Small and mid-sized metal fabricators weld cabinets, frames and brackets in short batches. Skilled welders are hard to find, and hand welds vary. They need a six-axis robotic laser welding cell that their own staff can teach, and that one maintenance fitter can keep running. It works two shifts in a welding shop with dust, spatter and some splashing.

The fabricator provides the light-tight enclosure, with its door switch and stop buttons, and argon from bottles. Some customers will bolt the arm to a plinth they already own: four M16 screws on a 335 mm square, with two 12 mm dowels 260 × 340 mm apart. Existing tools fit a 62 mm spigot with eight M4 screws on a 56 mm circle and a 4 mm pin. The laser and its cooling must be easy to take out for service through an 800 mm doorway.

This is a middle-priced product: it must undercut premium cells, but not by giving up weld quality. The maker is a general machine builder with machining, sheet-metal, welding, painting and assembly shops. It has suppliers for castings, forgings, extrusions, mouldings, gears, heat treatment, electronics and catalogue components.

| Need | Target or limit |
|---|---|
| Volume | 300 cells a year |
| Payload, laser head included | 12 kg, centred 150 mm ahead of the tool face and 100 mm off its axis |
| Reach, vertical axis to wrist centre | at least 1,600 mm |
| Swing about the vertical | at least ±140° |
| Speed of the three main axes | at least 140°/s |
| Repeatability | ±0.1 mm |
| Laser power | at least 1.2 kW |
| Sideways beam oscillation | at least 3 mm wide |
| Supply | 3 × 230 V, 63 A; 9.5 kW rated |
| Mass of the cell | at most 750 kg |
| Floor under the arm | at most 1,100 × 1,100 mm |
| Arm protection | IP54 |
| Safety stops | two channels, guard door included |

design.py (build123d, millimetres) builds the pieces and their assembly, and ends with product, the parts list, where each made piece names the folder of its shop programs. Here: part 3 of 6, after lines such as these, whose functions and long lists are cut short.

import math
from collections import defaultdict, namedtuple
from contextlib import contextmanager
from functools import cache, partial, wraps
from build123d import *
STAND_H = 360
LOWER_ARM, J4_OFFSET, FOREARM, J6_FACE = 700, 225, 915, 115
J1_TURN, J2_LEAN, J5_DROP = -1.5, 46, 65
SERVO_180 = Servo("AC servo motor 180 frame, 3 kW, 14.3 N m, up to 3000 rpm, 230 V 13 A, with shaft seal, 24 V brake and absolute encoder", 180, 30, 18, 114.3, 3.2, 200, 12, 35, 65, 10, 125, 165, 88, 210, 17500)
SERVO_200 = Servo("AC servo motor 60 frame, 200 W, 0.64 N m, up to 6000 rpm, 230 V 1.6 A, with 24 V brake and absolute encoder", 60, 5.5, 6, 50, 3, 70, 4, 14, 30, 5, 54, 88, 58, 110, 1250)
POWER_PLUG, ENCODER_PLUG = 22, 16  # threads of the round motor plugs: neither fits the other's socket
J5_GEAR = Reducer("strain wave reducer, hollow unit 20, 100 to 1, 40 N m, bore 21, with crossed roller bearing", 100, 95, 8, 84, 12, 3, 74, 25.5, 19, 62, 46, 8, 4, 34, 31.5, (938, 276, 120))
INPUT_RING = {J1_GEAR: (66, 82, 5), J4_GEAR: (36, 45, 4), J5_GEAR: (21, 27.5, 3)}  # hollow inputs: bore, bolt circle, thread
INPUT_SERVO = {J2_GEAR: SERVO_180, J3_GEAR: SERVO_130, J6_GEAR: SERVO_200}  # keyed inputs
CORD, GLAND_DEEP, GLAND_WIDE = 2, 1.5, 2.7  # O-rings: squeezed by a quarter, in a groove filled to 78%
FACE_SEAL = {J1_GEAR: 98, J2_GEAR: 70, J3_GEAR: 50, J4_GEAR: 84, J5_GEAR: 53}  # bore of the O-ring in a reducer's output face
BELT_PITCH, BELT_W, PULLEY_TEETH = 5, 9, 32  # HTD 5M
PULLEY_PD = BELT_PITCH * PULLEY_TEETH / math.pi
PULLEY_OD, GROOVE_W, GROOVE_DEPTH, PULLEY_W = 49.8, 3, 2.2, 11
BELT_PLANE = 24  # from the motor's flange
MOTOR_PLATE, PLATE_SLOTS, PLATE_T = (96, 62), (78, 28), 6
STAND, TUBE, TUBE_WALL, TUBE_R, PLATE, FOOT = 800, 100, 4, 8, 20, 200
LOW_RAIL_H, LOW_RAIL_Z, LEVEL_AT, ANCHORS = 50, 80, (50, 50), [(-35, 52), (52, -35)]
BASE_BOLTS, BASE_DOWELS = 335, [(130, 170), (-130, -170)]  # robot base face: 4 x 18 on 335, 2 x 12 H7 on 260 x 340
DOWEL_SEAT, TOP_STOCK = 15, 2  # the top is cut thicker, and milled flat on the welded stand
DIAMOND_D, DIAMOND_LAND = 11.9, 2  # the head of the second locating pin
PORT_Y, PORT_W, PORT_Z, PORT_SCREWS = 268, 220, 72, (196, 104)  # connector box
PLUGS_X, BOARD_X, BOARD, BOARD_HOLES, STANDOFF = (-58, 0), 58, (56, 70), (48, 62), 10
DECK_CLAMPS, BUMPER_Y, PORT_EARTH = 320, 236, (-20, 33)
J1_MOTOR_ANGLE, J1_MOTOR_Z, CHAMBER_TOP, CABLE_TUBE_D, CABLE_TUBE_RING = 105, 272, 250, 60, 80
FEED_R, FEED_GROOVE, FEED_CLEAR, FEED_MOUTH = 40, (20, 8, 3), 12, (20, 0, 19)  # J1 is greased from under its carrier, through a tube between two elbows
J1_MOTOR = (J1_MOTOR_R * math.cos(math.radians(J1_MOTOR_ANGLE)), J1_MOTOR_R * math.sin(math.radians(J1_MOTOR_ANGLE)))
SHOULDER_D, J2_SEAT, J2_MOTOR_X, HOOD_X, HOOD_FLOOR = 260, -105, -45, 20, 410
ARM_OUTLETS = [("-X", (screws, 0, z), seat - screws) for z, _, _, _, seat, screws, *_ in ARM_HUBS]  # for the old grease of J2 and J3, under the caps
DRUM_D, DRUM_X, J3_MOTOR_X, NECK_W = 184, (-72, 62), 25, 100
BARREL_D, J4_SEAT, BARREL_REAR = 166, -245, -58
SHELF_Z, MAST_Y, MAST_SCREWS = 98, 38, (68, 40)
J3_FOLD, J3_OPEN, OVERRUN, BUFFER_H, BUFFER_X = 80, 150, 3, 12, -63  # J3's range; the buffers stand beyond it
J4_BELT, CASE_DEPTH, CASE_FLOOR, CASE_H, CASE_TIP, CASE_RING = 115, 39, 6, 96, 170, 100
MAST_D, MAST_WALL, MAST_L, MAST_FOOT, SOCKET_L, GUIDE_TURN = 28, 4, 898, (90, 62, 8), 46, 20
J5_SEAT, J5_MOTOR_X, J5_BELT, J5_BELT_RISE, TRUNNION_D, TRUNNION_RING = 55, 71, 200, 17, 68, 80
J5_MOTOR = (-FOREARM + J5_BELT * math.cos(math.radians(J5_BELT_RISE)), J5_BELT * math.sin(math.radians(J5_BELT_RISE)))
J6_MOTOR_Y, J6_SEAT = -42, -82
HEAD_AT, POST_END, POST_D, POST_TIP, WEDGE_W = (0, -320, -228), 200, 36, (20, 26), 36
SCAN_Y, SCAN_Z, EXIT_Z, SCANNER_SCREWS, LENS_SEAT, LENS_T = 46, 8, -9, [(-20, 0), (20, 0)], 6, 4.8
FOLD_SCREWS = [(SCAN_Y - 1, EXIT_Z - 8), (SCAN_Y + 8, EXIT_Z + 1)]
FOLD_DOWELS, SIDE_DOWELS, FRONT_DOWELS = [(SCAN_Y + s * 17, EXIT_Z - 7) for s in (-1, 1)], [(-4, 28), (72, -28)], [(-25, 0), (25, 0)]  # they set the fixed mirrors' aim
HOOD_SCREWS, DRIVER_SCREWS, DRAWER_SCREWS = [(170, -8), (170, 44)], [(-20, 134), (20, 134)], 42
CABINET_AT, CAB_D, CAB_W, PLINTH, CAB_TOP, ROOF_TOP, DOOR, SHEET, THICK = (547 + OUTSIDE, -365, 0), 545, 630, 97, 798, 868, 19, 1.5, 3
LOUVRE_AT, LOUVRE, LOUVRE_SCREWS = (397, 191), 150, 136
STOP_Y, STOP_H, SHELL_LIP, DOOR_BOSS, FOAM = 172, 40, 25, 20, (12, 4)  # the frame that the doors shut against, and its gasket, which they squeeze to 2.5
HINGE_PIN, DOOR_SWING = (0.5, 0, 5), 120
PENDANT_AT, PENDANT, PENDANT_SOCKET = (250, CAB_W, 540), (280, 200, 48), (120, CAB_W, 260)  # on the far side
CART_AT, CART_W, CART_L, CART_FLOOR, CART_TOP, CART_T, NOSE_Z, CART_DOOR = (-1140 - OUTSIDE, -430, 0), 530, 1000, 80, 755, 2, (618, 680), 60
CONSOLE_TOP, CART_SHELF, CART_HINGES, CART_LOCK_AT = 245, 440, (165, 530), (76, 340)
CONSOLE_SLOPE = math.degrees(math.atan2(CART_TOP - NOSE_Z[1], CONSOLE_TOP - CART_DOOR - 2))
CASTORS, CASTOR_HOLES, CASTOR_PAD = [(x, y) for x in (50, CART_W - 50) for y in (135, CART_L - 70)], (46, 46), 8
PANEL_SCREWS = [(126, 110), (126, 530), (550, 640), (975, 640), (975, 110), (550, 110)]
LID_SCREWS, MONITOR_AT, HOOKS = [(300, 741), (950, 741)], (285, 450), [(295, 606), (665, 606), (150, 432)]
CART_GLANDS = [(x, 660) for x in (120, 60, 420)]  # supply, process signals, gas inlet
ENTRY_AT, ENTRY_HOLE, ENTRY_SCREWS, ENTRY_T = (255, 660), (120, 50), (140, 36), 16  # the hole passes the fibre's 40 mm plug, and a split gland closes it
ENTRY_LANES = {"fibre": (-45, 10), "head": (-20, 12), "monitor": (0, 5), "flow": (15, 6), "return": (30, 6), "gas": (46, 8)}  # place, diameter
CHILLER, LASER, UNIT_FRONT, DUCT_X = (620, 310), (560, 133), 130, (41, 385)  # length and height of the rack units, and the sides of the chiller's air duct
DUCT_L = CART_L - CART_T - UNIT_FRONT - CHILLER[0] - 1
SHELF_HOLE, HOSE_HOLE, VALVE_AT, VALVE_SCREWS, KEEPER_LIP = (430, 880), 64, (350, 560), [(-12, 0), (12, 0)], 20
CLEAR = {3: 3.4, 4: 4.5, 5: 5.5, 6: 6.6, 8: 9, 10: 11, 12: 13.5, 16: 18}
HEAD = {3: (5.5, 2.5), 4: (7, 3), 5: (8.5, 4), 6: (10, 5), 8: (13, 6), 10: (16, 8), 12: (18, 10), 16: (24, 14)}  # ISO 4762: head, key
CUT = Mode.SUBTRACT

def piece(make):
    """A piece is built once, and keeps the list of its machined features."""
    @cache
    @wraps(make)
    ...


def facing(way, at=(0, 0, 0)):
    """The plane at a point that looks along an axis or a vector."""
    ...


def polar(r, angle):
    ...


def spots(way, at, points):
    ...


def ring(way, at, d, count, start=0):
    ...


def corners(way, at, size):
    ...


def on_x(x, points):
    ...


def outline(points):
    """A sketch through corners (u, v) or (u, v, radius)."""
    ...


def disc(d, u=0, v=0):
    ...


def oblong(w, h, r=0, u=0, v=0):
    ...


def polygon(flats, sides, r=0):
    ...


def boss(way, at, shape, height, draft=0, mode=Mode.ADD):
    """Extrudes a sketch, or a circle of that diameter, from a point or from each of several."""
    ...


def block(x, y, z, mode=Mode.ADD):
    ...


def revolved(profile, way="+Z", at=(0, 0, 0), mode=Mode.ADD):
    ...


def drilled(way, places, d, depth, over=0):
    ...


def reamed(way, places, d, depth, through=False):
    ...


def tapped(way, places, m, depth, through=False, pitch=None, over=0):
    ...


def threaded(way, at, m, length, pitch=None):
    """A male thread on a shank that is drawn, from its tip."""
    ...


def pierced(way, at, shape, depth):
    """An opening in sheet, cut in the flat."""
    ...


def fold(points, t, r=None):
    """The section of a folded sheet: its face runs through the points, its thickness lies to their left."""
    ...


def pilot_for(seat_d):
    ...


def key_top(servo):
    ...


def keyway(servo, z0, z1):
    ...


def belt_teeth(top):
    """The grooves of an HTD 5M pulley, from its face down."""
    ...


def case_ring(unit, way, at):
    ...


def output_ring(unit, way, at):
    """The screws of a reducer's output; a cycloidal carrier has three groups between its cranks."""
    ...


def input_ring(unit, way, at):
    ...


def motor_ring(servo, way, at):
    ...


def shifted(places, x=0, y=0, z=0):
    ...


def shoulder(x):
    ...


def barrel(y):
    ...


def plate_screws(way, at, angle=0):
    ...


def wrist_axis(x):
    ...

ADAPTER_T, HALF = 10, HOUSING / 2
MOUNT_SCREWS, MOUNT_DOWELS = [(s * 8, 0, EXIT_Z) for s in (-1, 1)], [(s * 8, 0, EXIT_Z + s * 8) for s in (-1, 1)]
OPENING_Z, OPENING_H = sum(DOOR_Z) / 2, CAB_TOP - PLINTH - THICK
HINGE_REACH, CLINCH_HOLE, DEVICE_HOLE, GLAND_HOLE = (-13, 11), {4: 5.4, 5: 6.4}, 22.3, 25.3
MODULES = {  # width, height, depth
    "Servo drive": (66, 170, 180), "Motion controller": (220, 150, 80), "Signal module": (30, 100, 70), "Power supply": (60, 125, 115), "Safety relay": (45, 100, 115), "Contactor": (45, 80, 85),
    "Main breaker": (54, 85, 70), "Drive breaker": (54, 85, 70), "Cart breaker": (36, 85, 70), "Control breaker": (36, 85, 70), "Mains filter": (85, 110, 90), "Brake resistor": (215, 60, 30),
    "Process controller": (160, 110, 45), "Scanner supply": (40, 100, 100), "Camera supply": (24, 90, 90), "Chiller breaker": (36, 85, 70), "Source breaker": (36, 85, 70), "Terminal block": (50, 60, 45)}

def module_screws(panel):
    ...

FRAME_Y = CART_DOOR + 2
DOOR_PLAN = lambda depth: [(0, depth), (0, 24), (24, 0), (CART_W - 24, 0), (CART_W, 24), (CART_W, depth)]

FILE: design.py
CONSOLE = Plane((CART_W / 2, (FRAME_Y + CONSOLE_TOP) / 2, (NOSE_Z[1] + CART_TOP) / 2), (1, 0, 0), (0, *polar(1, 90 + CONSOLE_SLOPE)))
KEY_AT, BUTTON_AT, TOUCH_SCREWS = (-195, -12), (200, -12), (220, 140)
UNIT_SCREWS = [(x, y) for x in (110, CART_W - 110) for y in (210, 600)]


@piece
def make_cart_frame():
    with BuildPart() as frame:
        boss("+X", (0, 0, 0), outline([(FRAME_Y, CART_FLOOR), (CART_L, CART_FLOOR), (CART_L, CART_TOP - CART_T), (CONSOLE_TOP - 5, CART_TOP - CART_T), (FRAME_Y, NOSE_Z[1])]), CART_T)
        pierced("+X", (CART_T, 0, 0), outline([(150, 135, 10), (950, 135, 10), (950, CART_SHELF - 4, 10), (150, CART_SHELF - 4, 10)]), CART_T)
        pierced("+X", (CART_T, 0, 0), outline([(150, CART_SHELF + 22, 10), (950, CART_SHELF + 22, 10), (950, 620, 10), (340, 620, 10), (150, 530, 10)]), CART_T)
        pierced("+X", on_x(CART_T, PANEL_SCREWS + LID_SCREWS), CLINCH_HOLE[4], CART_T)
        pierced("+X", [(CART_T, CART_DOOR + 1 - HINGE_REACH[0], z) for z in CART_HINGES], CLINCH_HOLE[5], CART_T)
    return frame.part


@piece
def make_cart_tray():
    """Floor and shelf."""
    with BuildPart() as shelf:
        boss("-Y", (0, CART_L - CART_T, 0), fold([(CART_T, 22), (CART_T, 0), (CART_W - CART_T, 0), (CART_W - CART_T, 22)], THICK), CART_L - CART_T - FRAME_Y)
        pierced("-Z", [(x, y, 0) for x, y in UNIT_SCREWS], CLEAR[6], THICK)
        pierced("-Z", (*SHELF_HOLE, 0), HOSE_HOLE, THICK)
    return shelf.part


@piece
def make_castor_pad():
    with BuildPart() as pad:
        boss("+Z", (0, 0, 0), oblong(70, 70, 5), CASTOR_PAD)
        tapped("+Z", corners("+Z", (0, 0, CASTOR_PAD), CASTOR_HOLES), 6, CASTOR_PAD, through=True)
    return pad.part


@piece
def make_cart_back():
    with BuildPart() as back:
        boss("+Y", (CART_W / 2, 0, (CART_FLOOR + CART_TOP) / 2), oblong(CART_W - 2 * CART_T, CART_TOP - CART_FLOOR), CART_T)
        pierced("+Y", [(sum(DUCT_X) / 2 + 108 * column, CART_T, 103 + 15 * k) for column in (-1, 0, 1) for k in range(19)], oblong(104, 12, 3), CART_T)  # the chiller's exhaust, 0.07 m2
        pierced("+Y", (ENTRY_AT[0], CART_T, ENTRY_AT[1]), oblong(*ENTRY_HOLE, 4), CART_T)
        pierced("+Y", corners("+Y", (ENTRY_AT[0], CART_T, ENTRY_AT[1]), ENTRY_SCREWS), CLINCH_HOLE[5], CART_T)
        pierced("+Y", [(x, CART_T, z) for x, z in CART_GLANDS], GLAND_HOLE, CART_T)
        pierced("+Y", spots("+Y", (VALVE_AT[0], CART_T, VALVE_AT[1]), VALVE_SCREWS), CLEAR[4], CART_T)
    return back.part


@piece
def make_air_duct():  # two halves lead the chiller's hot air to the grille, so that none comes back to its intake
    half = (DUCT_X[1] - DUCT_X[0]) / 2
    with BuildPart() as duct:
        boss("-Y", (0, DUCT_L / 2, 0), fold([(half, 0), (half, CHILLER[1]), (0, CHILLER[1])], SHEET), DUCT_L)
    return duct.part


@piece
def make_lock_keeper():  # the cart door's tongue catches behind it
    with BuildPart() as keeper:
        boss("+Z", (0, 0, -20), fold([(CART_T, 30), (CART_T, 0), (KEEPER_LIP, 0)], CART_T), 40)
    return keeper.part


@piece
def make_console():
    normal = tuple(CONSOLE.z_dir)
    on = lambda points: [tuple(CONSOLE.from_local_coords(p)) for p in points]
    with BuildPart() as console:
        boss("+X", (CART_T, 0, 0), fold([(CONSOLE_TOP + 30, CART_TOP), (CONSOLE_TOP, CART_TOP), (FRAME_Y, NOSE_Z[1]), (FRAME_Y, NOSE_Z[0])], CART_T), CART_W - 2 * CART_T)
        pierced(normal, on([KEY_AT, BUTTON_AT]), DEVICE_HOLE, CART_T)
        pierced(normal, on([(0, 0)]), 60, CART_T)
        pierced(normal, on([p[:2] for p in corners("+Z", (0, 0, 0), TOUCH_SCREWS)]), CLEAR[4], CART_T)
    return console.part


@piece
def make_nose():
    with BuildPart() as nose:
        boss("+Z", (0, 0, NOSE_Z[0]), fold(DOOR_PLAN(FRAME_Y), CART_T), NOSE_Z[1] - NOSE_Z[0] - CART_T)
        pierced("-Y", (CART_W / 2, 0, NOSE_Z[0]), oblong(230, 66, 3), CART_T)  # hand grip
    return nose.part


@piece
def make_nose_top():
    with BuildPart() as top:
        boss("-Z", (0, 0, NOSE_Z[1]), outline([(x, -y, 4 * (y < FRAME_Y)) for x, y in DOOR_PLAN(FRAME_Y)]), CART_T)
        pierced("+Z", (CART_W / 2, FRAME_Y, NOSE_Z[1]), oblong(230, 56, 3), CART_T)
    return top.part


@piece
def make_cart_door():
    with BuildPart() as door:
        boss("+Z", (0, 0, CART_FLOOR + 4), fold(DOOR_PLAN(CART_DOOR), SHEET), NOSE_Z[0] - CART_FLOOR - 8)
        pierced("-Y", (CART_LOCK_AT[0], 0, CART_LOCK_AT[1]), DEVICE_HOLE, SHEET)
        pierced("-Y", (CART_LOCK_AT[0] + 28, 0, 340), oblong(4, 425, 2), SHEET)  # air slit
        pierced("+X", [(CART_W, CART_DOOR + 1 - HINGE_REACH[1], z) for z in CART_HINGES], CLINCH_HOLE[5], SHEET)
    return door.part


@piece
def make_cart_lid():
    top = CART_TOP + CART_T
    with BuildPart() as lid:
        boss("-Y", (0, CART_L, 0), fold([(CART_W + CART_T, top - 27), (CART_W + CART_T, top), (-CART_T, top), (-CART_T, top - 27)], CART_T), CART_L - CONSOLE_TOP)
        pierced("+X", on_x(CART_W + CART_T, LID_SCREWS), CLEAR[4], CART_W + 2 * CART_T)
    return lid.part


@piece
def make_side_panel():
    vents = [(272 + 16 * k, 191 + 29 * row + 14.5 * (k % 2)) for k in range(36) for row in range(11 - k % 2)]
    with BuildPart() as panel:
        boss("+X", (0, 0, 0), outline([(112, CART_FLOOR + 5, 3), (CART_L - 10, CART_FLOOR + 5, 3), (CART_L - 10, 655, 3), (325, 655, 3), (112, 556, 3)]), SHEET)
        pierced("+X", on_x(SHEET, vents), 11, SHEET)
        pierced("+X", on_x(SHEET, PANEL_SCREWS), CLEAR[4], SHEET)
    return panel.part


@piece
def make_cart_hook():
    """Holds a hand gun or a coil of hose."""
    with BuildPart() as hook:
        boss("-Y", (0, 35, 0), fold([(0, 40), (0, 0), (50, 0), (50, 20)], THICK), 70)
    return hook.part


# ================================================================ bought: standard parts
@piece
def make_cap_screw(m, length):
    head, key = HEAD[m]
    with BuildPart() as screw:
        revolved([(0, -length), (m - 0.8, -length), (m, 0.4 - length), (m, 0), (head, 0), (head, 0.9 * m), (head - 0.2 * m, m), (0, m)])
        boss("-Z", (0, 0, m), polygon(key, 6), 0.55 * m, mode=CUT)
    return screw.part


@piece
def make_set_screw(m, length):
    with BuildPart() as screw:
        revolved([(0, -length), (0.5 * m, -length), (m, 0.25 * m - length), (m, 0), (0, 0)])
        boss("-Z", (0, 0, 0), polygon(m / 2, 6), 0.4 * m, mode=CUT)
    return screw.part


@piece
def make_levelling_bolt():
    with BuildPart() as bolt:
        boss("+Z", (0, 0, 0), polygon(24, 6), 10)
        boss("-Z", (0, 0, 0), 16, 40)
    return bolt.part


@piece
def make_nut(m, flats, high):
    with BuildPart() as nut:
        boss("+Z", (0, 0, 0), polygon(flats, 6) - disc(m), high)
    return nut.part


@piece
def make_weld_nut():
    with BuildPart() as nut:
        boss("-Z", (0, 0, 0), polygon(17, 6), 8)
        tapped("+Z", [(0, 0, 0)], 10, 8, through=True)
    return nut.part


@piece
def make_ring(bore, outside, width):
    """A washer, a bearing's ring, a lens or, without a bore, a dowel."""
    with BuildPart() as plain:
        boss("+Z", (0, 0, 0), disc(outside) - disc(bore) if bore else disc(outside), width)
    return plain.part


@piece
def make_diamond_pin(d, length):  # its two lands lie on y, and it leaves room along x
    shank, half, tip = d + 0.025, DIAMOND_LAND / 2, DIAMOND_D / 2
    with BuildPart() as pin:
        revolved([(0, 0), (d - 1, 0), (shank, 1), (shank, DOWEL_SEAT), (DIAMOND_D, DOWEL_SEAT), (DIAMOND_D, length - 2), (DIAMOND_D - 2, length), (0, length)])
        flanks = outline([(half, -tip), (0.75 * tip, 0), (half, tip), (-half, tip), (-0.75 * tip, 0), (-half, -tip)])
        boss("+Z", (0, 0, DOWEL_SEAT), disc(2 * d) - flanks, length - DOWEL_SEAT, mode=CUT)
    return pin.part


@piece
def make_bearing_ring(size, outer):
    bore, outside, width = size
    land, track, gap = bore + 0.3 * (outside - bore), bore + 0.6 * (outside - bore), 0.1 * outer
    balls = [(land + gap, width), (land + gap, width - 2 + gap / 4), (track + gap, width - 2 + gap / 4), (track + gap, 2 - gap / 4), (land + gap, 2 - gap / 4), (land + gap, 0)]
    with BuildPart() as race:
        revolved([(outside if outer else bore, z) for z in (0, width)] + balls)
    return race.part


@piece
def make_lip_seal(shaft, outside, width):
    with BuildPart() as seal:
        revolved([(shaft + 2, 0), (outside, 0), (outside, width), (outside - 3, width), (outside - 3, 1.5), (shaft + 5, 1.5), (shaft + 5, width - 1), (shaft + 2, width - 1), (shaft - 0.4, width - 2.5), (shaft + 2, 2)])
    return seal.part


@piece
def make_o_ring(bore, cord):
    with BuildPart() as seal:
        Torus((bore + cord) / 2, cord / 2)
    return seal.part


@piece
def make_hole_plug():
    with BuildPart() as plug:
        revolved([(0, -5), (6.2, -5), (7.4, -3.5), (7.4, 0), (0, 0)])
    return plug.part


@piece
def make_grease_plug():
    with BuildPart() as plug:
        boss("-Z", (0, 0, 0), 8, 8)
        boss("-Z", (0, 0, 0), polygon(4, 6), 4, mode=CUT)
        threaded("-Z", (0, 0, -8), 8, 8, 1)
    return plug.part


@piece
def make_clinch_nut(m, outside):
    with BuildPart() as nut:
        revolved([(m, -0.9), (CLINCH_HOLE[m], -0.9), (CLINCH_HOLE[m], 0), (outside, 0), (outside, 2), (m, 2)])
    return nut.part

@piece
def make_earth_stud():
    with BuildPart() as stud:
        revolved([(0, 0), (6.5, 0), (6.5, 1), (5, 1), (5, 11.5), (4, 12), (0, 12)])
        threaded("+Z", (0, 0, 12), 5, 10)
    return stud.part


@piece
def make_door_boss():
    with BuildPart() as stud:
        revolved([(0, 0), (9, 0), (9, 1), (8, 1), (8, DOOR_BOSS), (0, DOOR_BOSS)])
        tapped("+Z", [(0, 0, DOOR_BOSS)], 5, 9)
    return stud.part


@piece
def make_standoff():
    with BuildPart() as pillar:
        boss("+Z", (0, 0, 0), polygon(5.5, 6), STANDOFF)
        boss("-Z", (0, 0, 0), 3, THICK)
        threaded("-Z", (0, 0, -THICK), 3, THICK)
        tapped("+Z", [(0, 0, STANDOFF)], 3, 6)
    return pillar.part


@piece
def make_earth_lug():  # lies flat on the bare sheet, round the stud's flange
    with BuildPart() as lug:
        boss("+Z", (0, 0, 0), disc(12) + oblong(12, 5, 0, 6) - disc(6.7), 1.2)
        boss("+X", (8, 0, 3), 6, 9)
    return lug.part


@piece
def make_toothed_washer():  # DIN 6797 A 5.3, pressed flat
    with BuildPart() as washer:
        with BuildSketch():
            Circle(5)
            Circle(2.65, mode=CUT)
            with PolarLocations(5, 8):
                Rectangle(2, 1.4, mode=CUT)
        extrude(amount=0.6)
    return washer.part


CLIP_EYE = (0, 10, 4.5)


@piece
def make_cable_clip():
    with BuildPart() as clip:
        boss("+Z", (0, 3, 0), oblong(10, 16, 2), 2)
        boss("+X", shifted([CLIP_EYE], x=-5), 8, 10)
        boss("+X", shifted([CLIP_EYE], x=-5), 5, 10, mode=CUT)
        drilled("+Z", [(0, 0, 2)], CLEAR[4], 2)
    return clip.part


@piece
def make_grease_nipple():
    with BuildPart() as nipple:
        revolved([(0, -6), (8, -6), (8, 1), (5, 5), (4.5, 8), (6.5, 9.5), (5, 12), (0, 12)])
        boss("+Z", (0, 0, 0.5), polygon(9, 6), 3.5)
        threaded("-Z", (0, 0, -6), 8, 6, 1)
    return nipple.part


@piece
def make_grease_elbow():
    reach, _, high = FEED_MOUTH
    with BuildPart() as elbow:
        revolved([(0, -7), (8, -7), (8, 12), (11.5, 12), (11.5, high + 7, 4), (0, high + 7)])
        boss("+Z", (0, 0, 0.5), polygon(10, 6), 11.5)
        boss("-X", FEED_MOUTH, 11, reach)
        boss("+Z", (0, 0, -7), 4.5, high + 9.5, mode=CUT)
        revolved([(0, 0), (6, 0), (6, 15), (4, 15), (4, reach), (0, reach)], "-X", FEED_MOUTH, CUT)
        threaded("-Z", (0, 0, -7), 8, 7, 1)
    return elbow.part


@piece
def make_bumper():  # hard stop of J1 and J2
    with BuildPart() as bumper:
        revolved([(0, -22), (16, -22), (16, 0), (32, 0), (32, 50, 4), (0, 50)])
        boss("-Z", (0, 0, 50), polygon(10, 6), 8, mode=CUT)
        threaded("-Z", (0, 0, -22), 16, 22)
    return bumper.part


@piece
def make_buffer():  # hard stop of J3
    with BuildPart() as buffer:
        revolved([(0, -10), (6, -10), (6, 0), (20, 0), (19, BUFFER_H, 2), (0, BUFFER_H)])
        threaded("-Z", (0, 0, -10), 6, 10)
    return buffer.part


@piece
def make_eye_bolt():
    with BuildPart() as eye:
        revolved([(0, -14), (10, -14), (10, 0), (22, 0), (20, 5), (8, 9), (0, 9)])
        with Locations(facing("+X", (0, 0, 23))):
            Torus(14.5, 3.6)
        threaded("-Z", (0, 0, -14), 10, 14)
    return eye.part


# ================================================================ bought: servo motors; the flange's face is z = 0, the shaft points up
PLUG_REACH = 6


def plug_key(grip=0):
    """The nose of a flat plug, larger than its socket by its grip; its cut corner lets it in one way only."""
    u, v = (10 + grip) / 2, (8 + grip) / 2
    return outline([(-u, -v), (u, -v), (u, v - 2), (u - 2, v), (-u, v)])


def servo_section(servo):
    if servo.frame > 100:
        return polygon(servo.frame - 8, 8, 14)
    side, notch = servo.frame / 2, servo.frame / 2 - 9.5  # the corners are clear for the screws
    corner = [(side, notch), (notch, notch, 3), (notch, side)]
    return outline([(*tuple(Vector(p[:2]).rotate(Axis.Z, 90 * k))[:2], *p[2:]) for k in range(4) for p in corner])


def servo_plugs(servo):
    """The mouths of the power and encoder sockets, on +x."""
    return [(servo.frame / 2 + 10, 0, 26 - servo.stator), (servo.cap / 2 + 11, 0, 19 - servo.cap_l)]


def flat_socket(servo):
    """The one socket of a small motor, for power, brake and encoder; on +y."""
    return 0, servo.frame / 2, -(servo.stator + servo.brake) / 2


@piece
def make_stator(servo):
    with BuildPart() as stator:
        boss("-Z", (0, 0, 0), oblong(servo.frame, servo.frame, servo.corner), servo.flange)
        boss("+Z", (0, 0, 0), pilot_for(servo.pilot), servo.pilot_h)
        boss("-Z", (0, 0, -servo.flange), servo_section(servo), servo.stator - servo.flange)
        if servo.frame > 100:
            ribs = [Rot(0, 0, 90 * k) * Pos(servo.frame / 2 - 3, v * servo.frame / 14, -servo.flange) * oblong(4, 4) for k in (1, 2, 3) for v in (-2, -1, 0, 1, 2)]
            extrude(ribs, servo.stator - servo.flange - 6, dir=(0, 0, -1))
            boss("-X", servo_plugs(servo)[0], POWER_PLUG, 16)
            threaded("+X", servo_plugs(servo)[0], POWER_PLUG, 10, 1.5)
        air, journal = 0.48 * servo.frame + 1, servo.shaft + 0.1
        revolved([(0, 6), (journal, 6), (journal, -servo.flange - 6), (air, -servo.flange - 6), (air, 6 - servo.stator), (journal, 6 - servo.stator), (journal, -servo.stator), (0, -servo.stator)], mode=CUT)
        drilled("+Z", motor_ring(servo, "+Z", (0, 0, 0)), CLEAR[servo.screw], servo.flange)
    return stator.part


@piece
def make_rotor(servo):
    d, drum = servo.shaft - 0.01, 0.48 * servo.frame
    with BuildPart() as rotor:
        revolved([(0, servo.shaft_l), (d - 1, servo.shaft_l), (d, servo.shaft_l - 0.5), (d, -servo.flange - 6.2), (drum, -servo.flange - 6.2), (drum, 6.2 - servo.stator), (d, 6.2 - servo.stator),
                  (d, -servo.brake - 6), (0, -servo.brake - 6)])
        block((0, key_top(servo)), (0.01 - servo.key / 2, servo.key / 2 - 0.01), (0.38 * servo.shaft_l, servo.shaft_l - 3))
    return rotor.part


@piece
def make_brake(servo):
    with BuildPart() as brake:
        boss("-Z", (0, 0, -servo.stator), servo_section(servo), servo.brake - servo.stator)
        if servo.frame > 100:
            chamfer(brake.faces().sort_by(Axis.Z)[0].edges(), 9)
            for circle, m in ((0.8 * servo.frame - 10, 5), (servo.cap + 8, 3)):  # heads of the tie screws, and of the encoder cap's
                heads = ring("-Z", (0, 0, -servo.brake), circle, 4, 45 if m == 5 else 25)
                boss("-Z", heads, HEAD[m][0], m)
                boss("+Z", shifted(heads, z=-m), polygon(HEAD[m][1], 6), m / 2, mode=CUT)
        else:
            pierced("+Y", flat_socket(servo), plug_key(), PLUG_REACH)
        boss("-Z", (0, 0, -servo.stator), servo.shaft + 0.2, servo.brake - servo.stator, mode=CUT)
    return brake.part


@piece
def make_encoder(servo):
    with BuildPart() as encoder:
        revolved([(servo.shaft + 1, -servo.brake), (servo.cap, -servo.brake), (servo.cap - 3, -servo.cap_l, 4), (0, -servo.cap_l), (0, -servo.brake - 8), (servo.shaft + 1, -servo.brake - 8)])
        if servo.frame > 100:
            boss("-X", servo_plugs(servo)[1], ENCODER_PLUG, 20)
            threaded("+X", servo_plugs(servo)[1], ENCODER_PLUG, 10, 1.5)
    return encoder.part


@piece
def make_motor_plug(angled, d):
    """A keyed round plug with its coupling nut; z = 0 is the socket's mouth."""
    with BuildPart() as plug:
        if angled:
            revolved([(0, -10), (d + 6, -10), (d + 6, 1), (d, 2), (d, 19, 6), (0, 19)])
            revolved([(0, 0), (d - 6, 0), (d - 6, 20), (d - 9, 26), (0, 26)], "-X", (0, 0, 10))
        else:
            revolved([(0, -10), (d + 6, -10), (d + 6, 6), (d + 2, 8), (d, 26), (d - 7, 32), (0, 32)])
        tapped("-Z", [(0, 0, -10)], d, 10, through=True, pitch=1.5)
    return plug.part


@piece
def make_flat_plug(angled):
    """On a small motor the lead leaves sideways, toward the flange; on a junction, straight."""
    with BuildPart() as plug:
        boss("+Z", (0, 0, -PLUG_REACH), plug_key(0.06), PLUG_REACH)
        boss("+Z", (0, 0, 0), oblong(16, 22, 3) if angled else oblong(13, 11, 2), 9 if angled else 14)
    return plug.part


# ================================================================ bought: reducers; the case's seat is z = 0, the output looks up
def carrier_profile(unit, gap):
    """The outside of the output, with the collar that its main bearing holds."""
    low = 3 - unit.depth if "cycloidal" in unit.name else 2
    d, collar = pilot_for(unit.out) + gap, (unit.out + unit.body) / 2 + gap
    return [(d, low - gap / 2), (d, unit.high - 14 - gap / 2), (collar, unit.high - 14 - gap / 2), (collar, unit.high - 8 + gap / 2), (d, unit.high - 8 + gap / 2), (d, unit.high)]


def pilot_seal(unit):
    """The height of the O-ring on the case's pilot; J5's case goes in nose first."""
    return unit.flange + 3.3 if unit is J5_GEAR else -6


def groove(inner, outer, low, high):
    revolved([(inner, low), (outer, low), (outer, high), (inner, high)], mode=CUT)


@piece
def make_reducer_case(unit):
    body, nose, inlet = pilot_for(unit.body), unit.high - 6 + (unit.body < 120), unit.inlet + 0.1
    inside = carrier_profile(unit, 0.2)
    with BuildPart() as case:
        revolved([(inlet, -unit.depth), (body - 1, -unit.depth), (body, 0.5 - unit.depth), (body, 0), (unit.od, 0), (unit.od, unit.flange), (body, unit.flange), (body, nose),
                  (inside[-1][0], nose), *inside[-2::-1], (inlet, inside[0][1])])
        drilled("-Z", case_ring(unit, "-Z", (0, 0, 0)), CLEAR[unit.screw], unit.flange)
        groove(unit.body - 2 * GLAND_DEEP, unit.body, pilot_seal(unit) - GLAND_WIDE / 2, pilot_seal(unit) + GLAND_WIDE / 2)
    return case.part


@piece
def make_reducer_output(unit):
    outside, inlet = carrier_profile(unit, 0), unit.inlet + 0.1
    mouth, low = INPUT_RING[unit][0] + 1 if unit in INPUT_RING else 12 * (unit in FACE_SEAL), outside[0][1]
    with BuildPart() as output:
        revolved([(inlet, low + 4.1), (inlet + 8, low + 4.1), (inlet + 8, low), *outside, (mouth, unit.high), (mouth, unit.high - 10.8), (inlet, unit.high - 10.8)])
        tapped("+Z", output_ring(unit, "+Z", (0, 0, unit.high)), unit.out_screw, min(2.2 * unit.out_screw, unit.high - 10.5))
        if unit in FACE_SEAL:
            groove(FACE_SEAL[unit] + CORD - GLAND_WIDE, FACE_SEAL[unit] + CORD + GLAND_WIDE, unit.high - GLAND_DEEP, unit.high)
    return output.part


@piece
def make_reducer_input(unit):
    with BuildPart() as shaft:
        boss("+Z", (0, 0, -unit.reach), unit.inlet - 0.01, unit.reach + unit.high - 11)
        boss("+Z", (0, 0, carrier_profile(unit, 0)[0][1]), unit.inlet + 8, 4)  # eccentric or wave generator
        if unit in INPUT_RING:
            bore, _, m = INPUT_RING[unit]
            boss("+Z", (0, 0, -unit.reach), bore, unit.reach + unit.high, mode=CUT)
            tapped("-Z", input_ring(unit, "-Z", (0, 0, -unit.reach)), m, 2 * m)
        else:
            servo = INPUT_SERVO[unit]
            chamfer(shaft.faces().sort_by(Axis.Z)[0].edges(), 1.5)  # leads into the seal's lip
            boss("+Z", (0, 0, -unit.reach), servo.shaft, servo.shaft_l - 4, mode=CUT)
            keyway(servo, -unit.reach, servo.shaft_l - 4 - unit.reach)
    return shaft.part


MOTOR_PULLEY_SCREW = 13.5


@piece
def make_motor_pulley():
    """Flanged, HTD 5M, with a keyway; z = 0 is the motor's face."""
    low, high = BELT_PLANE - PULLEY_W / 2, BELT_PLANE + PULLEY_W / 2
    with BuildPart() as pulley:
        boss("+Z", (0, 0, low), PULLEY_OD, PULLEY_W)
        belt_teeth(high)
        boss("+Z", [(0, 0, low - 1.2), (0, 0, high)], 55, 1.2)
        boss("+Z", (0, 0, 10), 30, low - 10)
        boss("+Z", (0, 0, 0), SERVO_200.shaft, high + 2, mode=CUT)
        keyway(SERVO_200, 0, high + 2)
        tapped("-X", [(-15, 0, MOTOR_PULLEY_SCREW)], 4, 8.4, through=True)
    return pulley.part


@piece
def make_belt(centres):
    """HTD 5M round two like pulleys, at the origin and along x."""
    r, bend = PULLEY_PD / 2, math.pi * PULLEY_PD / 2

    def along(s, out):
        if s < centres:
            return s, r + out
        if s < centres + bend:
            u, v = polar(r + out, 90 - math.degrees((s - centres) / r))
            return centres + u, v
        if s < 2 * centres + bend:
            return 2 * centres + bend - s, -r - out
        return polar(r + out, 270 - math.degrees((s - 2 * centres - bend) / r))
    tooth = [(-1.45, -0.5), (-0.7, -2.4), (0.7, -2.4), (1.45, -0.5)]
    inside = [along((k + 0.5) * BELT_PITCH + u, v) for k in range(round(2 * centres / BELT_PITCH) + PULLEY_TEETH) for u, v in tooth]
    back = oblong(centres + 2 * r + 2.4, 2 * r + 2.4, r + 1.2, centres / 2)
    with BuildPart() as belt:
        boss("+Z", (0, 0, -BELT_W / 2), back - outline(inside), BELT_W)
    return belt.part


# ================================================================ bought: panel devices; the panel's face is z = 0
def neck(m, length, bore=0):
    boss("-Z", (0, 0, 0), m, length)
    threaded("-Z", (0, 0, -length), m, length, 1.5)
    if bore:
        boss("+Z", (0, 0, -length), bore, length + 60, mode=CUT)


@piece
def make_device(kind):
    with BuildPart() as device:
        if kind == "lamp":
            revolved([(0, 0), (40, 0), (40, 5), (35, 5), (34, 17, 5), (0, 17)])
        elif kind == "stop":
            revolved([(0, 0), (30, 0), (30, 10), (22, 10), (22, 24), (42, 24), (42, 36, 6), (0, 38)])
        elif kind == "isolator":
            boss("+Z", (0, 0, 0), oblong(66, 72, 4), 12)
        elif kind == "key":
            revolved([(0, 0), (36, 0), (34, 12, 2), (18, 12), (18, 22), (0, 22)])
            boss("+X", (-1.2, 0, 34), oblong(22, 28, 8), 2.4)
        elif kind == "button":
            revolved([(0, 0), (38, 0), (36, 10, 2), (26, 10), (26, 13, 2), (0, 13)])
        elif kind == "lock":
            boss("+Z", (0, 0, 0), oblong(30, 112, 9), 5)
            boss("+Z", (0, -38, 5), 17, 3)
        neck(22, 12, 12.06 * (kind == "lock"))
        if kind == "lock":
            boss("+Z", (0, 0, 1), disc(19) & oblong(12, 12, 0, 4, -4), 3, mode=CUT)  # lets the spindle's dog make a quarter turn
    return device.part


@piece
def make_lock_handle():
    with BuildPart() as handle:
        boss("+Z", (0, 14, 5.1), oblong(18, 66, 5), 4)
        boss("-Z", (0, 0, 5.1), 12, 17.2)
        block((0, 9), (-2, 2), (1.1, 3.9))
        boss("-Z", (0, 0, -12.1), oblong(8, 8), 6)
        tapped("-Z", [(0, 0, -18.1)], 5, 10)
    return handle.part


@piece
def make_isolator_knob():
    with BuildPart() as knob:
        revolved([(0, 12), (52, 12), (48, 26, 3), (0, 26)])
        boss("+Z", (0, 0, 26), oblong(14, 50, 4), 20, draft=3)
    return knob.part


@piece
def make_device_back(w, h, depth):
    """The contact block that screws on behind the panel."""
    with BuildPart() as back:
        boss("-Z", (0, 0, 0), polygon(30, 8), 12)
        boss("-Z", (0, 0, -12), oblong(w, h, 2), depth)
        tapped("+Z", [(0, 0, 0)], 22, 12, through=True, pitch=1.5)
    return back.part


@piece
def make_gland():
    with BuildPart() as gland:
        boss("+Z", (0, 0, 0), polygon(33, 6, 2), 6)
        revolved([(0, 6), (33, 6), (33, 22, 3), (0, 22)])
        neck(25, 10, 20)
    return gland.part


FITTING_L = 26


@piece
def make_conduit_fitting():  # straight, so the harness isn't bent in it; its slim plugs are staggered, and pass the bore one by one
    with BuildPart() as fitting:
        boss("+Z", (0, 0, 0), polygon(33, 6, 2), 6)
        revolved([(0, 6), (31, 6), (31, FITTING_L, 2), (0, FITTING_L)])
        neck(25, 10, 20)
        boss("+Z", (0, 0, 8), 24, FITTING_L, mode=CUT)
    return fitting.part


TONGUE_SCREW = -26


@piece
def make_lock_tongue(depth, reach):
    with BuildPart() as tongue:
        boss("-Z", (0, 0, -12.1), 18, depth - 12.1)
        boss("-Z", (0, 0, -depth), oblong(reach + 11, 20, 4, (11 - reach) / 2), 3)
        for side in (-1, 1):  # ramps, which draw the door onto its gasket
            boss("-X", (-10, 0, -depth), outline([(3 * side, 0), (11 * side, 0), (11 * side, -2.5)]), reach, mode=CUT)
        boss("-Z", (0, 0, -12.1), oblong(8.1, 8.1), 6.5, mode=CUT)
        boss("-Z", (0, 0, TONGUE_SCREW), 10, depth, mode=CUT)
        drilled("-Z", [(0, 0, TONGUE_SCREW)], CLEAR[5], 8)
    return tongue.part


@piece
def make_lock_nut(m):
    with BuildPart() as nut:
        boss("-Z", (0, 0, 0), polygon(m + 8, 6), 5)
        tapped("+Z", [(0, 0, 0)], m, 5, through=True, pitch=1.5)
    return nut.part


@piece
def make_harness_socket(shell):
    with BuildPart() as socket:
        boss("+Z", (0, 0, 0), oblong(shell + 12, shell + 12, 5), 4)
        boss("+Z", (0, 0, 4), shell + 4, 16)
        threaded("+Z", (0, 0, 20), shell + 4, 14, 1.5)
        neck(shell, 14)
    return socket.part


@piece
def make_harness_plug(shell):
    with BuildPart() as plug:
        revolved([(0, 6), (shell + 12, 6), (shell + 12, 26), (shell + 6, 28), (shell + 4, 62), (shell - 8, 72), (0, 72)])
        tapped("-Z", [(0, 0, 6)], shell + 4, 14, through=True, pitch=1.5)
    return plug.part


@piece
def make_grommet(hole, skin=0):
    with BuildPart() as grommet:
        revolved([(hole + d, z) for d, z in ((-6, -THICK - 1.5), (1, -THICK - 1.5), (3, -THICK), (0, -THICK), (0, 0), (6, 0), (4, 2.5), (-6, 2.5))])
        if skin:
            boss("-Z", (0, 0, 2.5), hole - 6, skin)
    return grommet.part


ELBOW_SOCKETS = tuple(("+Z", (0, s * 14, 28)) for s in (-1, 1))  # J4 lead and wrist cable; the harness enters between them
WRIST_SOCKETS = (("-X", (-13, 8, 9)), ("-X", (-13, -8, 9)), ("+X", (13, 0, 9)))  # wrist cable, J5 and J6 lead


@piece
def make_junction(w, h, depth, pitch, screw, sockets=()):
    with BuildPart() as junction:
        boss("+Z", (0, 0, 0), oblong(14, pitch + 10, 3), 3)
        boss("+Z", (0, 0, 0), oblong(w, h, 2), depth)
        drilled("+Z", [(0, s * pitch / 2, 3) for s in (-1, 1)], CLEAR[screw], 3)
        for way, at in sockets:
            pierced(way, at, plug_key(), PLUG_REACH)
    return junction.part


@piece
def make_spare_plug():
    with BuildPart() as plug:
        boss("-Z", (0, 0, 0), oblong(8, 12, 1), 30)
        boss("-Z", (0, 0, -30), oblong(10, 14, 1), 16)
    return plug.part


@piece
def make_hinge():
    """The frame's leaf with the pin. It lies on a side wall beside the door's gap, which runs along y."""
    with BuildPart() as hinge:
        boss("+Z", (-10.5, 0, 0), oblong(22, 38, 3), 4)
        boss("+Y", shifted([HINGE_PIN], y=-19), 9, 38)
        block((-4.2, 6), (-9.1, 9.1), (0, 10), CUT)
        boss("+Y", shifted([HINGE_PIN], y=-19), 4, 38)
        drilled("+Z", [(HINGE_REACH[0], 0, 4)], CLEAR[5], 4)
    return hinge.part


@piece
def make_hinge_leaf():
    """The door's leaf; its nose meets the other leaf when the door is open."""
    with BuildPart() as leaf:
        boss("+Z", (12.5, 0, 0), oblong(14, 38, 3) + oblong(12, 18, 0, -6), 4)
        boss("+Y", shifted([HINGE_PIN], y=-9), disc(9) + Rot(0, 0, DOOR_SWING) * oblong(8, 2, 0, 4), 18)
        boss("+Y", shifted([HINGE_PIN], y=-9), 4.06, 18, mode=CUT)
        drilled("+Z", [(HINGE_REACH[1], 0, 4)], CLEAR[5], 4)
    return leaf.part


@piece
def make_split_gland():  # one half
    with BuildPart() as half:
        boss("-Y", (0, ENTRY_T / 2, 0), outline([(-80, 0), (80, 0), (80, 35, 6), (-80, 35, 6)]) - [disc(d, u) for u, d in ENTRY_LANES.values()], ENTRY_T)
        drilled("+Y", corners("+Y", (0, ENTRY_T / 2, 0), ENTRY_SCREWS)[1::2], CLEAR[5], ENTRY_T)
    return half.part


@piece
def make_pendant():
    w, h, t = PENDANT
    with BuildPart() as pendant:
        boss("+Y", (0, 0, h / 2), oblong(w, h, 24), t)
        pierced("+Y", (20, t, h / 2 + 10), oblong(166, 126, 2), 2)  # screen
        revolved([(0, 0), (20, 0), (20, 8), (32, 8), (32, 16, 4), (0, 16)], "+Y", (36 - w / 2, t, h - 36))  # emergency stop
        boss("+Y", [(x - w / 2, t, 40 + 17 * k) for x in (26, 48) for k in range(6)], oblong(16, 12, 2), 1)  # jog keys
    return pendant.part


@piece
def make_door_gasket(frame):  # round the cabinet's opening, or down between its doors
    wide, thick = FOAM
    with BuildPart() as gasket:
        boss("+X", (0, 0, 0), oblong(CAB_W, OPENING_H) - oblong(CAB_W - 2 * wide, OPENING_H - 2 * wide) if frame else oblong(wide, OPENING_H - 2 * wide), thick)
    return gasket.part


@piece
def make_filter_fan():
    with BuildPart() as fan:
        boss("+Z", (0, 0, 0), oblong(LOUVRE, LOUVRE, 4), 9)
        boss("-Z", (0, 0, 0), oblong(121, 121, 4), 46)
        boss("-Z", (0, 0, 3), disc(114) - disc(46), 49, mode=CUT)
        boss("-Z", (0, 0, -40), oblong(118, 6), 6)
        slat = outline([(-3.5, 2), (3.5, 2), (-2.5, 9), (-9.5, 9)])
        boss("+X", [(-63, 11.5 * k, 0) for k in range(-5, 6)], slat, 126, mode=CUT)
        tapped("-Z", corners("-Z", (0, 0, 0), (LOUVRE_SCREWS, LOUVRE_SCREWS)), 4, 6.6)
    return fan.part


@piece
def make_module(name):
    w, h, depth = MODULES[name]
    with BuildPart() as module:
        boss("+Z", (0, 0, 0), oblong(w, h + 30, 2), 3)
        boss("+Z", (0, 0, 3), oblong(w, h, 2), depth - 11)
        boss("+Z", [(0, s * h / 4, depth - 8) for s in (-1, 1)], oblong(0.6 * w, h / 4), 8)  # terminals
        drilled("+Z", [(0, s * (h / 2 + 8), 3) for s in (-1, 1)], CLEAR[5], 3)
    return module.part


@piece
def make_rack_unit(length, high):
    """The laser source or the chiller: a 19 inch face with handles, on its tray."""
    with BuildPart() as unit:
        block((41, CART_W - 41), (UNIT_FRONT, UNIT_FRONT + length), (0, high))
        block((23.7, CART_W - 23.7), (UNIT_FRONT - 4, UNIT_FRONT), (2, high))
        for x in (52, CART_W - 60):
            boss("+X", (x, UNIT_FRONT - 4, high / 2), fold([(0, 45), (-35, 45), (-35, -45), (0, -45)], 8, 4), 8)
        if (length, high) == CHILLER:
            pierced("-Y", (CART_W / 2, UNIT_FRONT - 4, high / 2), oblong(380, 260, 6), 3)  # air filter
            pierced("+Y", (sum(DUCT_X) / 2, UNIT_FRONT + length, high / 2), disc(280) - disc(90), 6)  # fan
        tapped("-Z", [(x, y, 0) for x, y in UNIT_SCREWS], 6, 12)
    return unit.part


@piece
def make_solenoid_valve():
    with BuildPart() as valve:
        boss("+Z", (0, 0, 0), oblong(40, 26, 2), 24)
        boss("+Z", (0, 0, 24), oblong(30, 24, 4), 34)
        boss("+X", (-36, 0, 16), 14, 72)
        tapped("-Z", spots("-Z", (0, 0, 0), VALVE_SCREWS), 4, 7)
    return valve.part


@piece
def make_castor():
    axle = 30 + CASTOR_PAD - CART_FLOOR
    with BuildPart() as castor:
        boss("-Z", (0, 0, 0), oblong(60, 60, 5), 5)
        boss("-Z", (0, 0, -5), 44, 6)
        for x in (-16, 13):
            boss("+X", (x, 0, 0), outline([(-14, -10), (14, -10), (26, -50, 6), (6, -50, 6)]), 3)
        revolved([(0, -11), (60, -11, 5), (60, 11, 5), (0, 11)], "+X", (0, 15, axle))
        boss("+X", (-18, 15, axle), 9, 36)
        boss("+X", (-11, 0, 0), outline([(16, -9), (40, -9), (58, -20), (57, -22), (39, -11), (16, -11)]), 22)  # brake pedal
        drilled("+Z", corners("+Z", (0, 0, 0), CASTOR_HOLES), CLEAR[6], 5)
    return castor.part


@piece
def make_touch_panel():
    with BuildPart() as panel:
        boss("+Z", (0, 0, 0), oblong(262, 176, 4), 18, draft=8)
        boss("+Z", (0, 4, 18), oblong(240, 160, 5), 8)
        boss("-Z", (0, 4, 26), oblong(183, 115), 1.5, mode=CUT)
        tapped("-Z", corners("-Z", (0, 0, 0), TOUCH_SCREWS), 4, 10)
    return panel.part


@piece
def make_screen(w, h):
    with BuildPart() as screen:
        boss("+Z", (0, 0, 0), oblong(w, h), 1)
    return screen.part


MONITOR_FACE = Plane((0, 0, 106), (1, 0, 0), (0, *polar(1, 162)))


@piece
def make_monitor():
    with BuildPart() as monitor:
        boss("+Z", (0, 30, 0), oblong(140, 100, 8) - oblong(100, 100, 4, 0, -28), 8)
        boss("+Z", (0, 64, 8), oblong(50, 14, 3), 70)
        block((-25, 25), (10, 64), (66, 78))
        extrude(MONITOR_FACE * oblong(212, 164, 6), 20, dir=-MONITOR_FACE.z_dir)
        extrude(MONITOR_FACE * oblong(185, 129, 0, 0, 6), 1.5, dir=-MONITOR_FACE.z_dir, mode=CUT)
    return monitor.part


# ================================================================ bought: parts of the head
@piece
def make_mirror_motor():
    """The case of a scanner; two screws clock it."""
    with BuildPart() as motor:
        revolved([(5.04, -4), (23.9, -4), (23.9, 0), (32, 0), (32, 46), (26, 48), (26, 62), (0, 62), (0, 44), (5.04, 44), (5.04, 36.1), (11, 36.1), (11, 3.9), (5.04, 3.9)])
        boss("+Z", (0, 0, 0), oblong(48, 8, 3) - disc(6), 2)
        drilled("+Z", spots("+Z", (0, 0, 2), SCANNER_SCREWS), CLEAR[3], 2)
    return motor.part


@piece
def make_scan_mirror(top):
    """A scanner's rotor. The side one has a blade along its shaft, the top one a mirror at 45 degrees on the shaft's end."""
    end = -13 if top else -26
    with BuildPart() as rotor:
        revolved([(0, end), (5, end), (5, 4), (10, 4), (10, 36), (5, 36), (5, 43), (0, 43)])
        if top:
            boss("-Z", (0, 0, -12), 16, 21)
            boss((0, 1, -1), (0, 0, SCAN_Z - HALF), 30, 20, mode=CUT)
        else:
            boss("+Z", (0, 0, -HALF - 15), Rot(0, 0, -45) * oblong(19, 2, 0, 0, -1), 22)
    return rotor.part


@piece
def make_fold_mirror():
    with BuildPart() as mount:
        boss("+X", (-HALF, SCAN_Y, EXIT_Z), outline([(-8, -8), (8, 8), (12, 8), (12, -12), (-8, -12)]), HALF + 10)
        boss("+X", (-HALF, SCAN_Y, FOLD_DOWELS[0][1]), oblong(42, 10, 2), 7)
        tapped("-X", on_x(-HALF, FOLD_SCREWS), 3, 7)
        reamed("-X", on_x(-HALF, FOLD_DOWELS), 3, 4.5)
    return mount.part


@piece
def make_dichroic():
    """A dichroic mirror in its 45 degree mount; y = 0 lies on the cover."""
    with BuildPart() as mount:
        boss("+X", (-12, 0, EXIT_Z), outline([(0, -12), (HALF - 12, -12), (HALF + 12, 12), (0, 12)]), 24)
        boss("+Z", (0, HALF, EXIT_Z - 12), 16, 24, mode=CUT)
        tapped("-Y", MOUNT_SCREWS, 3, 7)
        reamed("-Y", MOUNT_DOWELS, 3, 4.5)
    return mount.part


@piece
def make_camera_lens():
    with BuildPart() as lens:
        revolved([(0, 0), (36, 0), (36, 10), (32, 10), (32, 50), (36, 50), (36, 62), (40, 62), (40, 74), (25.4, 74), (25.4, 78), (0, 78)])
        threaded("+Z", (0, 0, 78), 25.4, 4, 0.794)  # C-mount
        neck(24, 7)
    return lens.part


@piece
def make_camera():
    with BuildPart() as camera:
        boss("+Z", (0, 0, 74), oblong(46, 46, 3), 40)
        boss("+Z", [(-10, -12, 114), (8, 0, 114)], 11, 20)
        tapped("-Z", [(0, 0, 74)], 25.4, 5, pitch=0.794)  # C-mount
    return camera.part


@piece
def make_fibre_plug():
    """The QBH socket with the fibre's plug locked in it."""
    with BuildPart() as plug:
        revolved([(0, 0), (40, 0), (40, 10), (37, 10), (37, 28), (40, 28), (40, 36), (22, 36), (20, 80), (0, 80)])
        boss("+Z", [(14, -8, 30), (-14, 8, 30)], 8, 26)  # water nipples
        neck(24, 12)
    return plug.part


WATER_MOUTH = (21, 0, 13)


@piece
def make_water_elbow():
    with BuildPart() as elbow:
        revolved([(0, -4), (5, -4), (5, 4), (12.8, 4), (12.8, 19.4, 5), (0, 19.4)])
        boss("+Z", (0, 0, 0), polygon(8, 6), 4)
        boss("-X", WATER_MOUTH, 11, WATER_MOUTH[0])
        boss("+Z", (0, 0, -4), 2.5, 18, mode=CUT)
        revolved([(0, 0), (6, 0), (6, 17), (3, 17), (3, 22.5), (0, 22.5)], "-X", WATER_MOUTH, CUT)
        threaded("-Z", (0, 0, -4), 5, 4)
    return elbow.part


@piece
def make_mirror_driver():
    with BuildPart() as driver:
        boss("+Z", (0, 134, 0), oblong(56, 32, 2), 53)
        drilled("+Z", [(x, y, 53) for x, y in DRIVER_SCREWS], CLEAR[4], 53)
    return driver.part


@piece
def make_head_connector():
    with BuildPart() as hood:
        boss("+X", (0, 170, 18), oblong(30, 68, 7), 14)
        drilled("+X", on_x(14, HOOD_SCREWS), CLEAR[4], 14)
    return hood.part


GAS_NOZZLE = Plane((0, 31, 0), (1, 0, 0), (0, *polar(1, 70)))


@piece
def make_gas_nozzle():
    with BuildPart() as nozzle:
        boss("+Y", (0, 10.5, 0), 6, 16)
        threaded("-Y", (0, 10.5, 0), 6, 7)
        revolved([(0, -26), (12, -26), (14, -14), (19, -12), (21, 24), (14, 26), (14, 32), (0, 32)], tuple(GAS_NOZZLE.z_dir), GAS_NOZZLE.origin)
        boss("+Y", (0, 10.5, 0), 3.5, 21, mode=CUT)
        revolved([(0, -26), (2, -26), (2, -4), (5, -2), (5, 32), (0, 32)], tuple(GAS_NOZZLE.z_dir), GAS_NOZZLE.origin, CUT)
    return nozzle.part

# ================================================================ assembly, step by step
# Cut edges are broken 0.2 to 0.5 before the coat: small pieces in the tumbler, sheet panels on a brushing machine, the stand's top and the castings by hand.
# Screws in the arm and the head are class 12.9, set with medium threadlocker. The fork's root, the trunnion, the liner's bush and the flat covers are bedded in flange sealant.
FLOOR = Location()
IN_BASE = Pos(0, 0, STAND_H)
IN_TURRET = IN_BASE * Rot(0, 0, J1_TURN)
IN_ARM = IN_TURRET * Pos(*shoulder(0)) * Rot(-J2_LEAN, 0, 0)
IN_ELBOW = IN_ARM * Pos(0, 0, LOWER_ARM) * Rot(J2_LEAN, 0, 0)
IN_FOREARM = IN_ELBOW * Pos(*barrel(0))
IN_FORK = IN_FOREARM * Pos(*wrist_axis(0))
IN_WRIST = IN_FORK * Rot(J5_DROP, 0, 0)
IN_HEAD = IN_FORK * Pos(*HEAD_AT)
IN_GUIDE = IN_ELBOW * Pos(0, MAST_Y, SHELF_Z + MAST_L) * Rot(0, 0, GUIDE_TURN)
IN_CABINET, IN_CART = Pos(*CABINET_AT), Pos(*CART_AT)
PLACES, BODIES, JOINS, STEPS = defaultdict(list), defaultdict(list), [], [[]]


def seat(frame, way, at=(0, 0, 0), turn=0):
    return frame * facing(way, at).location * Rot(0, 0, turn)


def point(frame, at=(0, 0, 0)):
    return [round(v, 4) for v in (frame * Pos(*at)).position]


def heading(frame, way="+Z", length=1):
    return [round(v * length, 6) + 0 for v in Plane(seat(frame, way)).z_dir]


def copies(name, body, places):
    first = len(PLACES[name])
    PLACES[name] += places if isinstance(places, list) else [places]
    names = [f"{name}-{k + 1}" for k in range(first, len(PLACES[name]))]
    BODIES[body] += names
    return names


def step(names, frame, way="+Z", travel=100):
    STEPS[-1].append({"put": names, "from": heading(frame, way), "travel": travel} if STEPS[-1] else {"put": names})


def put(name, body, places, way="+Z", travel=100, **joins):
    """Copies come in from a side of their own frame; joins name what they are welded, pressed or glued to."""
    names = copies(name, body, places)
    step(names, PLACES[name][-1], way, travel)
    JOINS.extend([copy, other, kind] for kind, others in joins.items() for copy in names for other in others)
    return names


@contextmanager
def group(name, frame=FLOOR, way="+Z", travel=300):
    """What is built aside, and then comes in as one."""
    STEPS.append([])
    yield
    steps = STEPS.pop()
    STEPS[-1].append({"group": name, "steps": steps})
    step(["@" + name], frame, way, travel)


def screws(m, length, body, frame, way, places, travel=0):
    put(f"Screw M{m}x{length}", body, [seat(frame, way, p) for p in places], travel=travel or length + 2)


def reached(*moves):
    """The last step's copies come round a corner: their further moves, from the place outward."""
    last = STEPS[-1][-1]
    travel = last.pop("travel")
    last["path"] = [[v * travel for v in last.pop("from")], *moves]


def set_screw(m, length, body, frame, way, tip):
    put(f"Set screw M{m}x{length}", body, seat(frame, way, tip) * Pos(0, 0, length), travel=length + 10)


def motor(size, joint, body, frame, key=0, way="-Z", travel=150):
    """A servo motor's four parts; key turns the rotor."""
    parts = [copies(f"Servo {size} {part}", body, frame) for part in ("stator", "brake", "encoder")]
    step(sum(parts, copies(f"Servo {size} rotor", joint + " rotor", frame * Rot(0, 0, key))), frame, way, travel)


def o_ring(bore, body, frame, way="+Z", travel=20, cord=CORD):
    put(f"O-ring {bore:g}x{cord:g}", body, frame, way, travel)


def reducer(joint, unit, bodies, case, output, key=0):
    """A reducer's three parts, and the O-rings on its pilot and its output face."""
    places = (case, output, case * Rot(0, 0, key))
    step([copies(f"{joint} reducer {part}", body, at)[0] for part, body, at in zip(("case", "output", "input"), bodies, places)], case)
    o_ring(unit.body - 2 * GLAND_DEEP, bodies[0], case * Pos(0, 0, pilot_seal(unit)), "+Z" if pilot_seal(unit) > 0 else "-Z", 60)
    if unit in FACE_SEAL:
        o_ring(FACE_SEAL[unit], bodies[1], output * Pos(0, 0, unit.high - GLAND_DEEP + CORD / 2))


def output_screws(unit, washer, x, z):
    """Hard washers spread their load on the lower arm's aluminium."""
    places = output_ring(unit, "-X", (x, 0, z))
    put(f"Washer M{unit.out_screw}", "lower arm", [seat(IN_ARM, "-X", p) for p in places], travel=60)
    screws(unit.out_screw, 35, "lower arm", IN_ARM, "-X", shifted(places, x=-washer))


def hole_plugs(body, frame, casting, holes):
    """holes: y, z and the two faces."""
    for k, (way, sunk) in enumerate((("-X", 0.5), ("+X", -0.5))):
        put("Hole plug", body, [seat(frame, way, (faces[k] + sunk, y, z)) for y, z, faces in holes], travel=40, press=casting)


def plugs(servo, body, frame):
    style = "Straight" if servo is SERVO_180 else "Angled"
    for name, at in zip((f"{style} plug", f"{style} encoder plug"), servo_plugs(servo)):
        put(name, body, seat(frame, "+X", at), travel=20)


def flat_plug(size, body, at):
    """On the small motor that was put in last."""
    brake = f"Servo {size} brake"
    put("Flat plug", body, at, travel=8, press=[f"{brake}-{len(PLACES[brake])}"])


def bearing(joint, bodies, frame):
    step([copies(f"{joint} bearing {race}", body, frame)[0] for race, body in zip(("inner", "outer"), bodies)], frame, "+Z", 60)


def belt_motor(joint, body, frame, turn=0):
    motor(400, joint, body, frame * Rot(0, 0, turn), key=-turn)
    put("Motor plate", body, frame, travel=40)
    screws(4, 12, body, frame, "-Z", motor_ring(SERVO_200, "-Z", (0, 0, -SERVO_200.flange)))
    put("Motor pulley", joint + " rotor", frame, travel=40)
    set_screw(4, 8, joint + " rotor", frame, "-X", (-SERVO_200.shaft / 2, 0, MOTOR_PULLEY_SCREW))


def tension_screws(length, body, frame):
    places = plate_screws("+Z", (0, 0, PLATE_T))
    put("Washer M4", body, [frame * Pos(*p) for p in places], travel=8)
    screws(4, length, body, frame, "+Z", shifted(places, z=0.8))


def earth_studs(places, sheet, body="ground"):
    put("Earth stud", body, places, travel=15, weld=sheet)
    for at in places:
        put("Mains earth lug" if at is MAINS_LUG else "Earth lug", body, at, travel=15)
    for name, z in (("Toothed washer M5", 1.2), ("Nut M5", 1.8)):
        put(name, body, [at * Pos(0, 0, z) for at in places], travel=15)


def lay_belt(name, body, frame):
    STEPS[-1].append({"put": copies(name, body, frame), "in_place": "wound"})


def panel_device(name, back, frame, sheet):
    put(name, "ground", frame, travel=30)
    put(back, "ground", frame * Pos(0, 0, -sheet), "-Z", 20)


def glands(frame, way, places, sheet):
    put("Cable gland", "ground", [seat(frame, way, p) for p in places], travel=20)
    put("Lock nut M25", "ground", [seat(frame, way, p) * Pos(0, 0, -sheet) for p in places], "-Z", 20)


def hinges(places, door="ground"):
    for at in places:
        step(copies("Hinge", "ground", at) + copies("Hinge leaf", door, at), at, travel=20)
    for x, body in zip(HINGE_REACH, ("ground", door)):
        put("Screw M5x8", body, [at * Pos(x, 0, 4) for at in places], travel=10)


def clinch_nuts(places, x, sheet, t=SHEET, body="ground"):
    put("Clinch nut M5", body, [seat(at, "-Z", (x, 0, -t)) for at in places], travel=10, press=sheet)

def door_lock(case, tongue):
    door, lock, at = case + " door", case + " lock", DOORS[case][1]
    step(copies("Door lock", door, at) + copies("Lock handle", lock, at), at, travel=30)
    put("Lock nut M22", door, at * Pos(0, 0, -SHEET), "-Z", 20)
    put(tongue, lock, at, "-Z", 20)
    screws(5, 16, lock, at, "-Z", [(0, 0, TONGUE_SCREW)], travel=60)


def plate_bosses(frame, panel, wall):
    put("Plate boss", "ground", [seat(frame, "+X", p) for p in on_x(panel.x - THICK - DOOR_BOSS, panel.screws)], travel=30, weld=wall)


def mounting_plate(name, frame, panel, way, travel, lugs=()):
    """It is fitted out and wired on the bench, and goes into the coated case."""
    with group(name.lower(), way=way, travel=travel):
        plate = put(name, "ground", frame)
        put("Clinch nut M5", "ground", [seat(frame, "-X", p) for p in on_x(panel.x - THICK, module_screws(panel))], travel=30, press=plate)
        if lugs:
            earth_studs(lugs, plate)
        for module, places in panel.places.items():
            put(module, "ground", [seat(frame, "+X", p) for p in on_x(panel.x, places)], travel=200)
        screws(5, 8, "ground", frame, "+X", on_x(panel.x + 3, module_screws(panel)))
    screws(5, 10, "ground", frame, "+X", on_x(panel.x, panel.screws))


def build_stand():
    """MIG welded upside down, milled flat on top, then painted."""
    quarters, leg = [Rot(0, 0, 90 * k) for k in range(4)], (STAND - TUBE) / 2
    top = put("Stand top", "ground", IN_BASE)
    legs = put("Stand leg", "ground", [q * Pos(leg, leg, PLATE) for q in quarters], "-Z", weld=top)
    for k, q in enumerate(quarters):
        put("Upper rail", "ground", seat(q, "+X", (TUBE / 2 - leg, leg, STAND_H - PLATE - TUBE / 2)), "+X", 150, weld=[legs[k], legs[(k + 1) % 4], *top])
    for k, q in enumerate(quarters):
        put("Lower rail", "ground", seat(q, "+X", (TUBE / 2 - leg, leg, LOW_RAIL_Z + LOW_RAIL_H / 2)), "+X", 150, weld=[legs[k], legs[(k + 1) % 4]])
    for k, q in enumerate(quarters):
        put("Stand foot", "ground", q * Pos(STAND / 2, STAND / 2, 0), "-Z", 30, weld=[legs[k]])
    for k, q in enumerate(quarters):
        at = q * Pos(STAND / 2 + LEVEL_AT[0], STAND / 2 + LEVEL_AT[1], PLATE)
        with group(f"leveller {k + 1}", travel=40):
            put("Levelling bolt", "ground", at * Pos(0, 0, 40 - PLATE))
            put("Nut M16", "ground", at, "-Z", 30)
    put("Dowel 12x28", "ground", IN_BASE * Pos(*BASE_DOWELS[0], -DOWEL_SEAT), travel=30, press=top)
    x, y = BASE_DOWELS[1]  # the round pin locates the base; this one, with its lands across the line of the two, only clocks it
    put("Diamond pin", "ground", IN_BASE * Pos(x, y, -DOWEL_SEAT) * Rot(0, 0, math.degrees(math.atan2(y, x))), travel=30, press=top)


J1_MOTOR_AT = seat(IN_TURRET, "-Z", (*J1_MOTOR, J1_MOTOR_Z), -90)
J2_MOTOR_AT = seat(IN_TURRET, "-X", shoulder(J2_MOTOR_X), 180)
J3_MOTOR_AT = seat(IN_ELBOW, "-X", (J3_MOTOR_X, 0, 0), 180)
IN_CASE = seat(IN_ELBOW, "+Y", barrel(BARREL_REAR), 180)
J4_MOTOR_AT = IN_CASE * Pos(J4_BELT, 0, CASE_FLOOR)
J5_MOTOR_AT = seat(IN_FOREARM, "+X", (J5_MOTOR_X, *J5_MOTOR), J5_BELT_RISE)
J6_MOTOR_AT = seat(IN_WRIST, "-Y", (0, J6_MOTOR_Y, 0))
IN_TOOL = seat(IN_WRIST, "-Y", (0, -J6_FACE, 0))
IN_PORT = seat(IN_BASE, "+Y", (0, PORT_Y + THICK, PORT_Z), 180)
PORT_LUG = seat(IN_BASE, "-Y", (PORT_EARTH[0], PORT_Y, PORT_Z + PORT_EARTH[1]), 180)
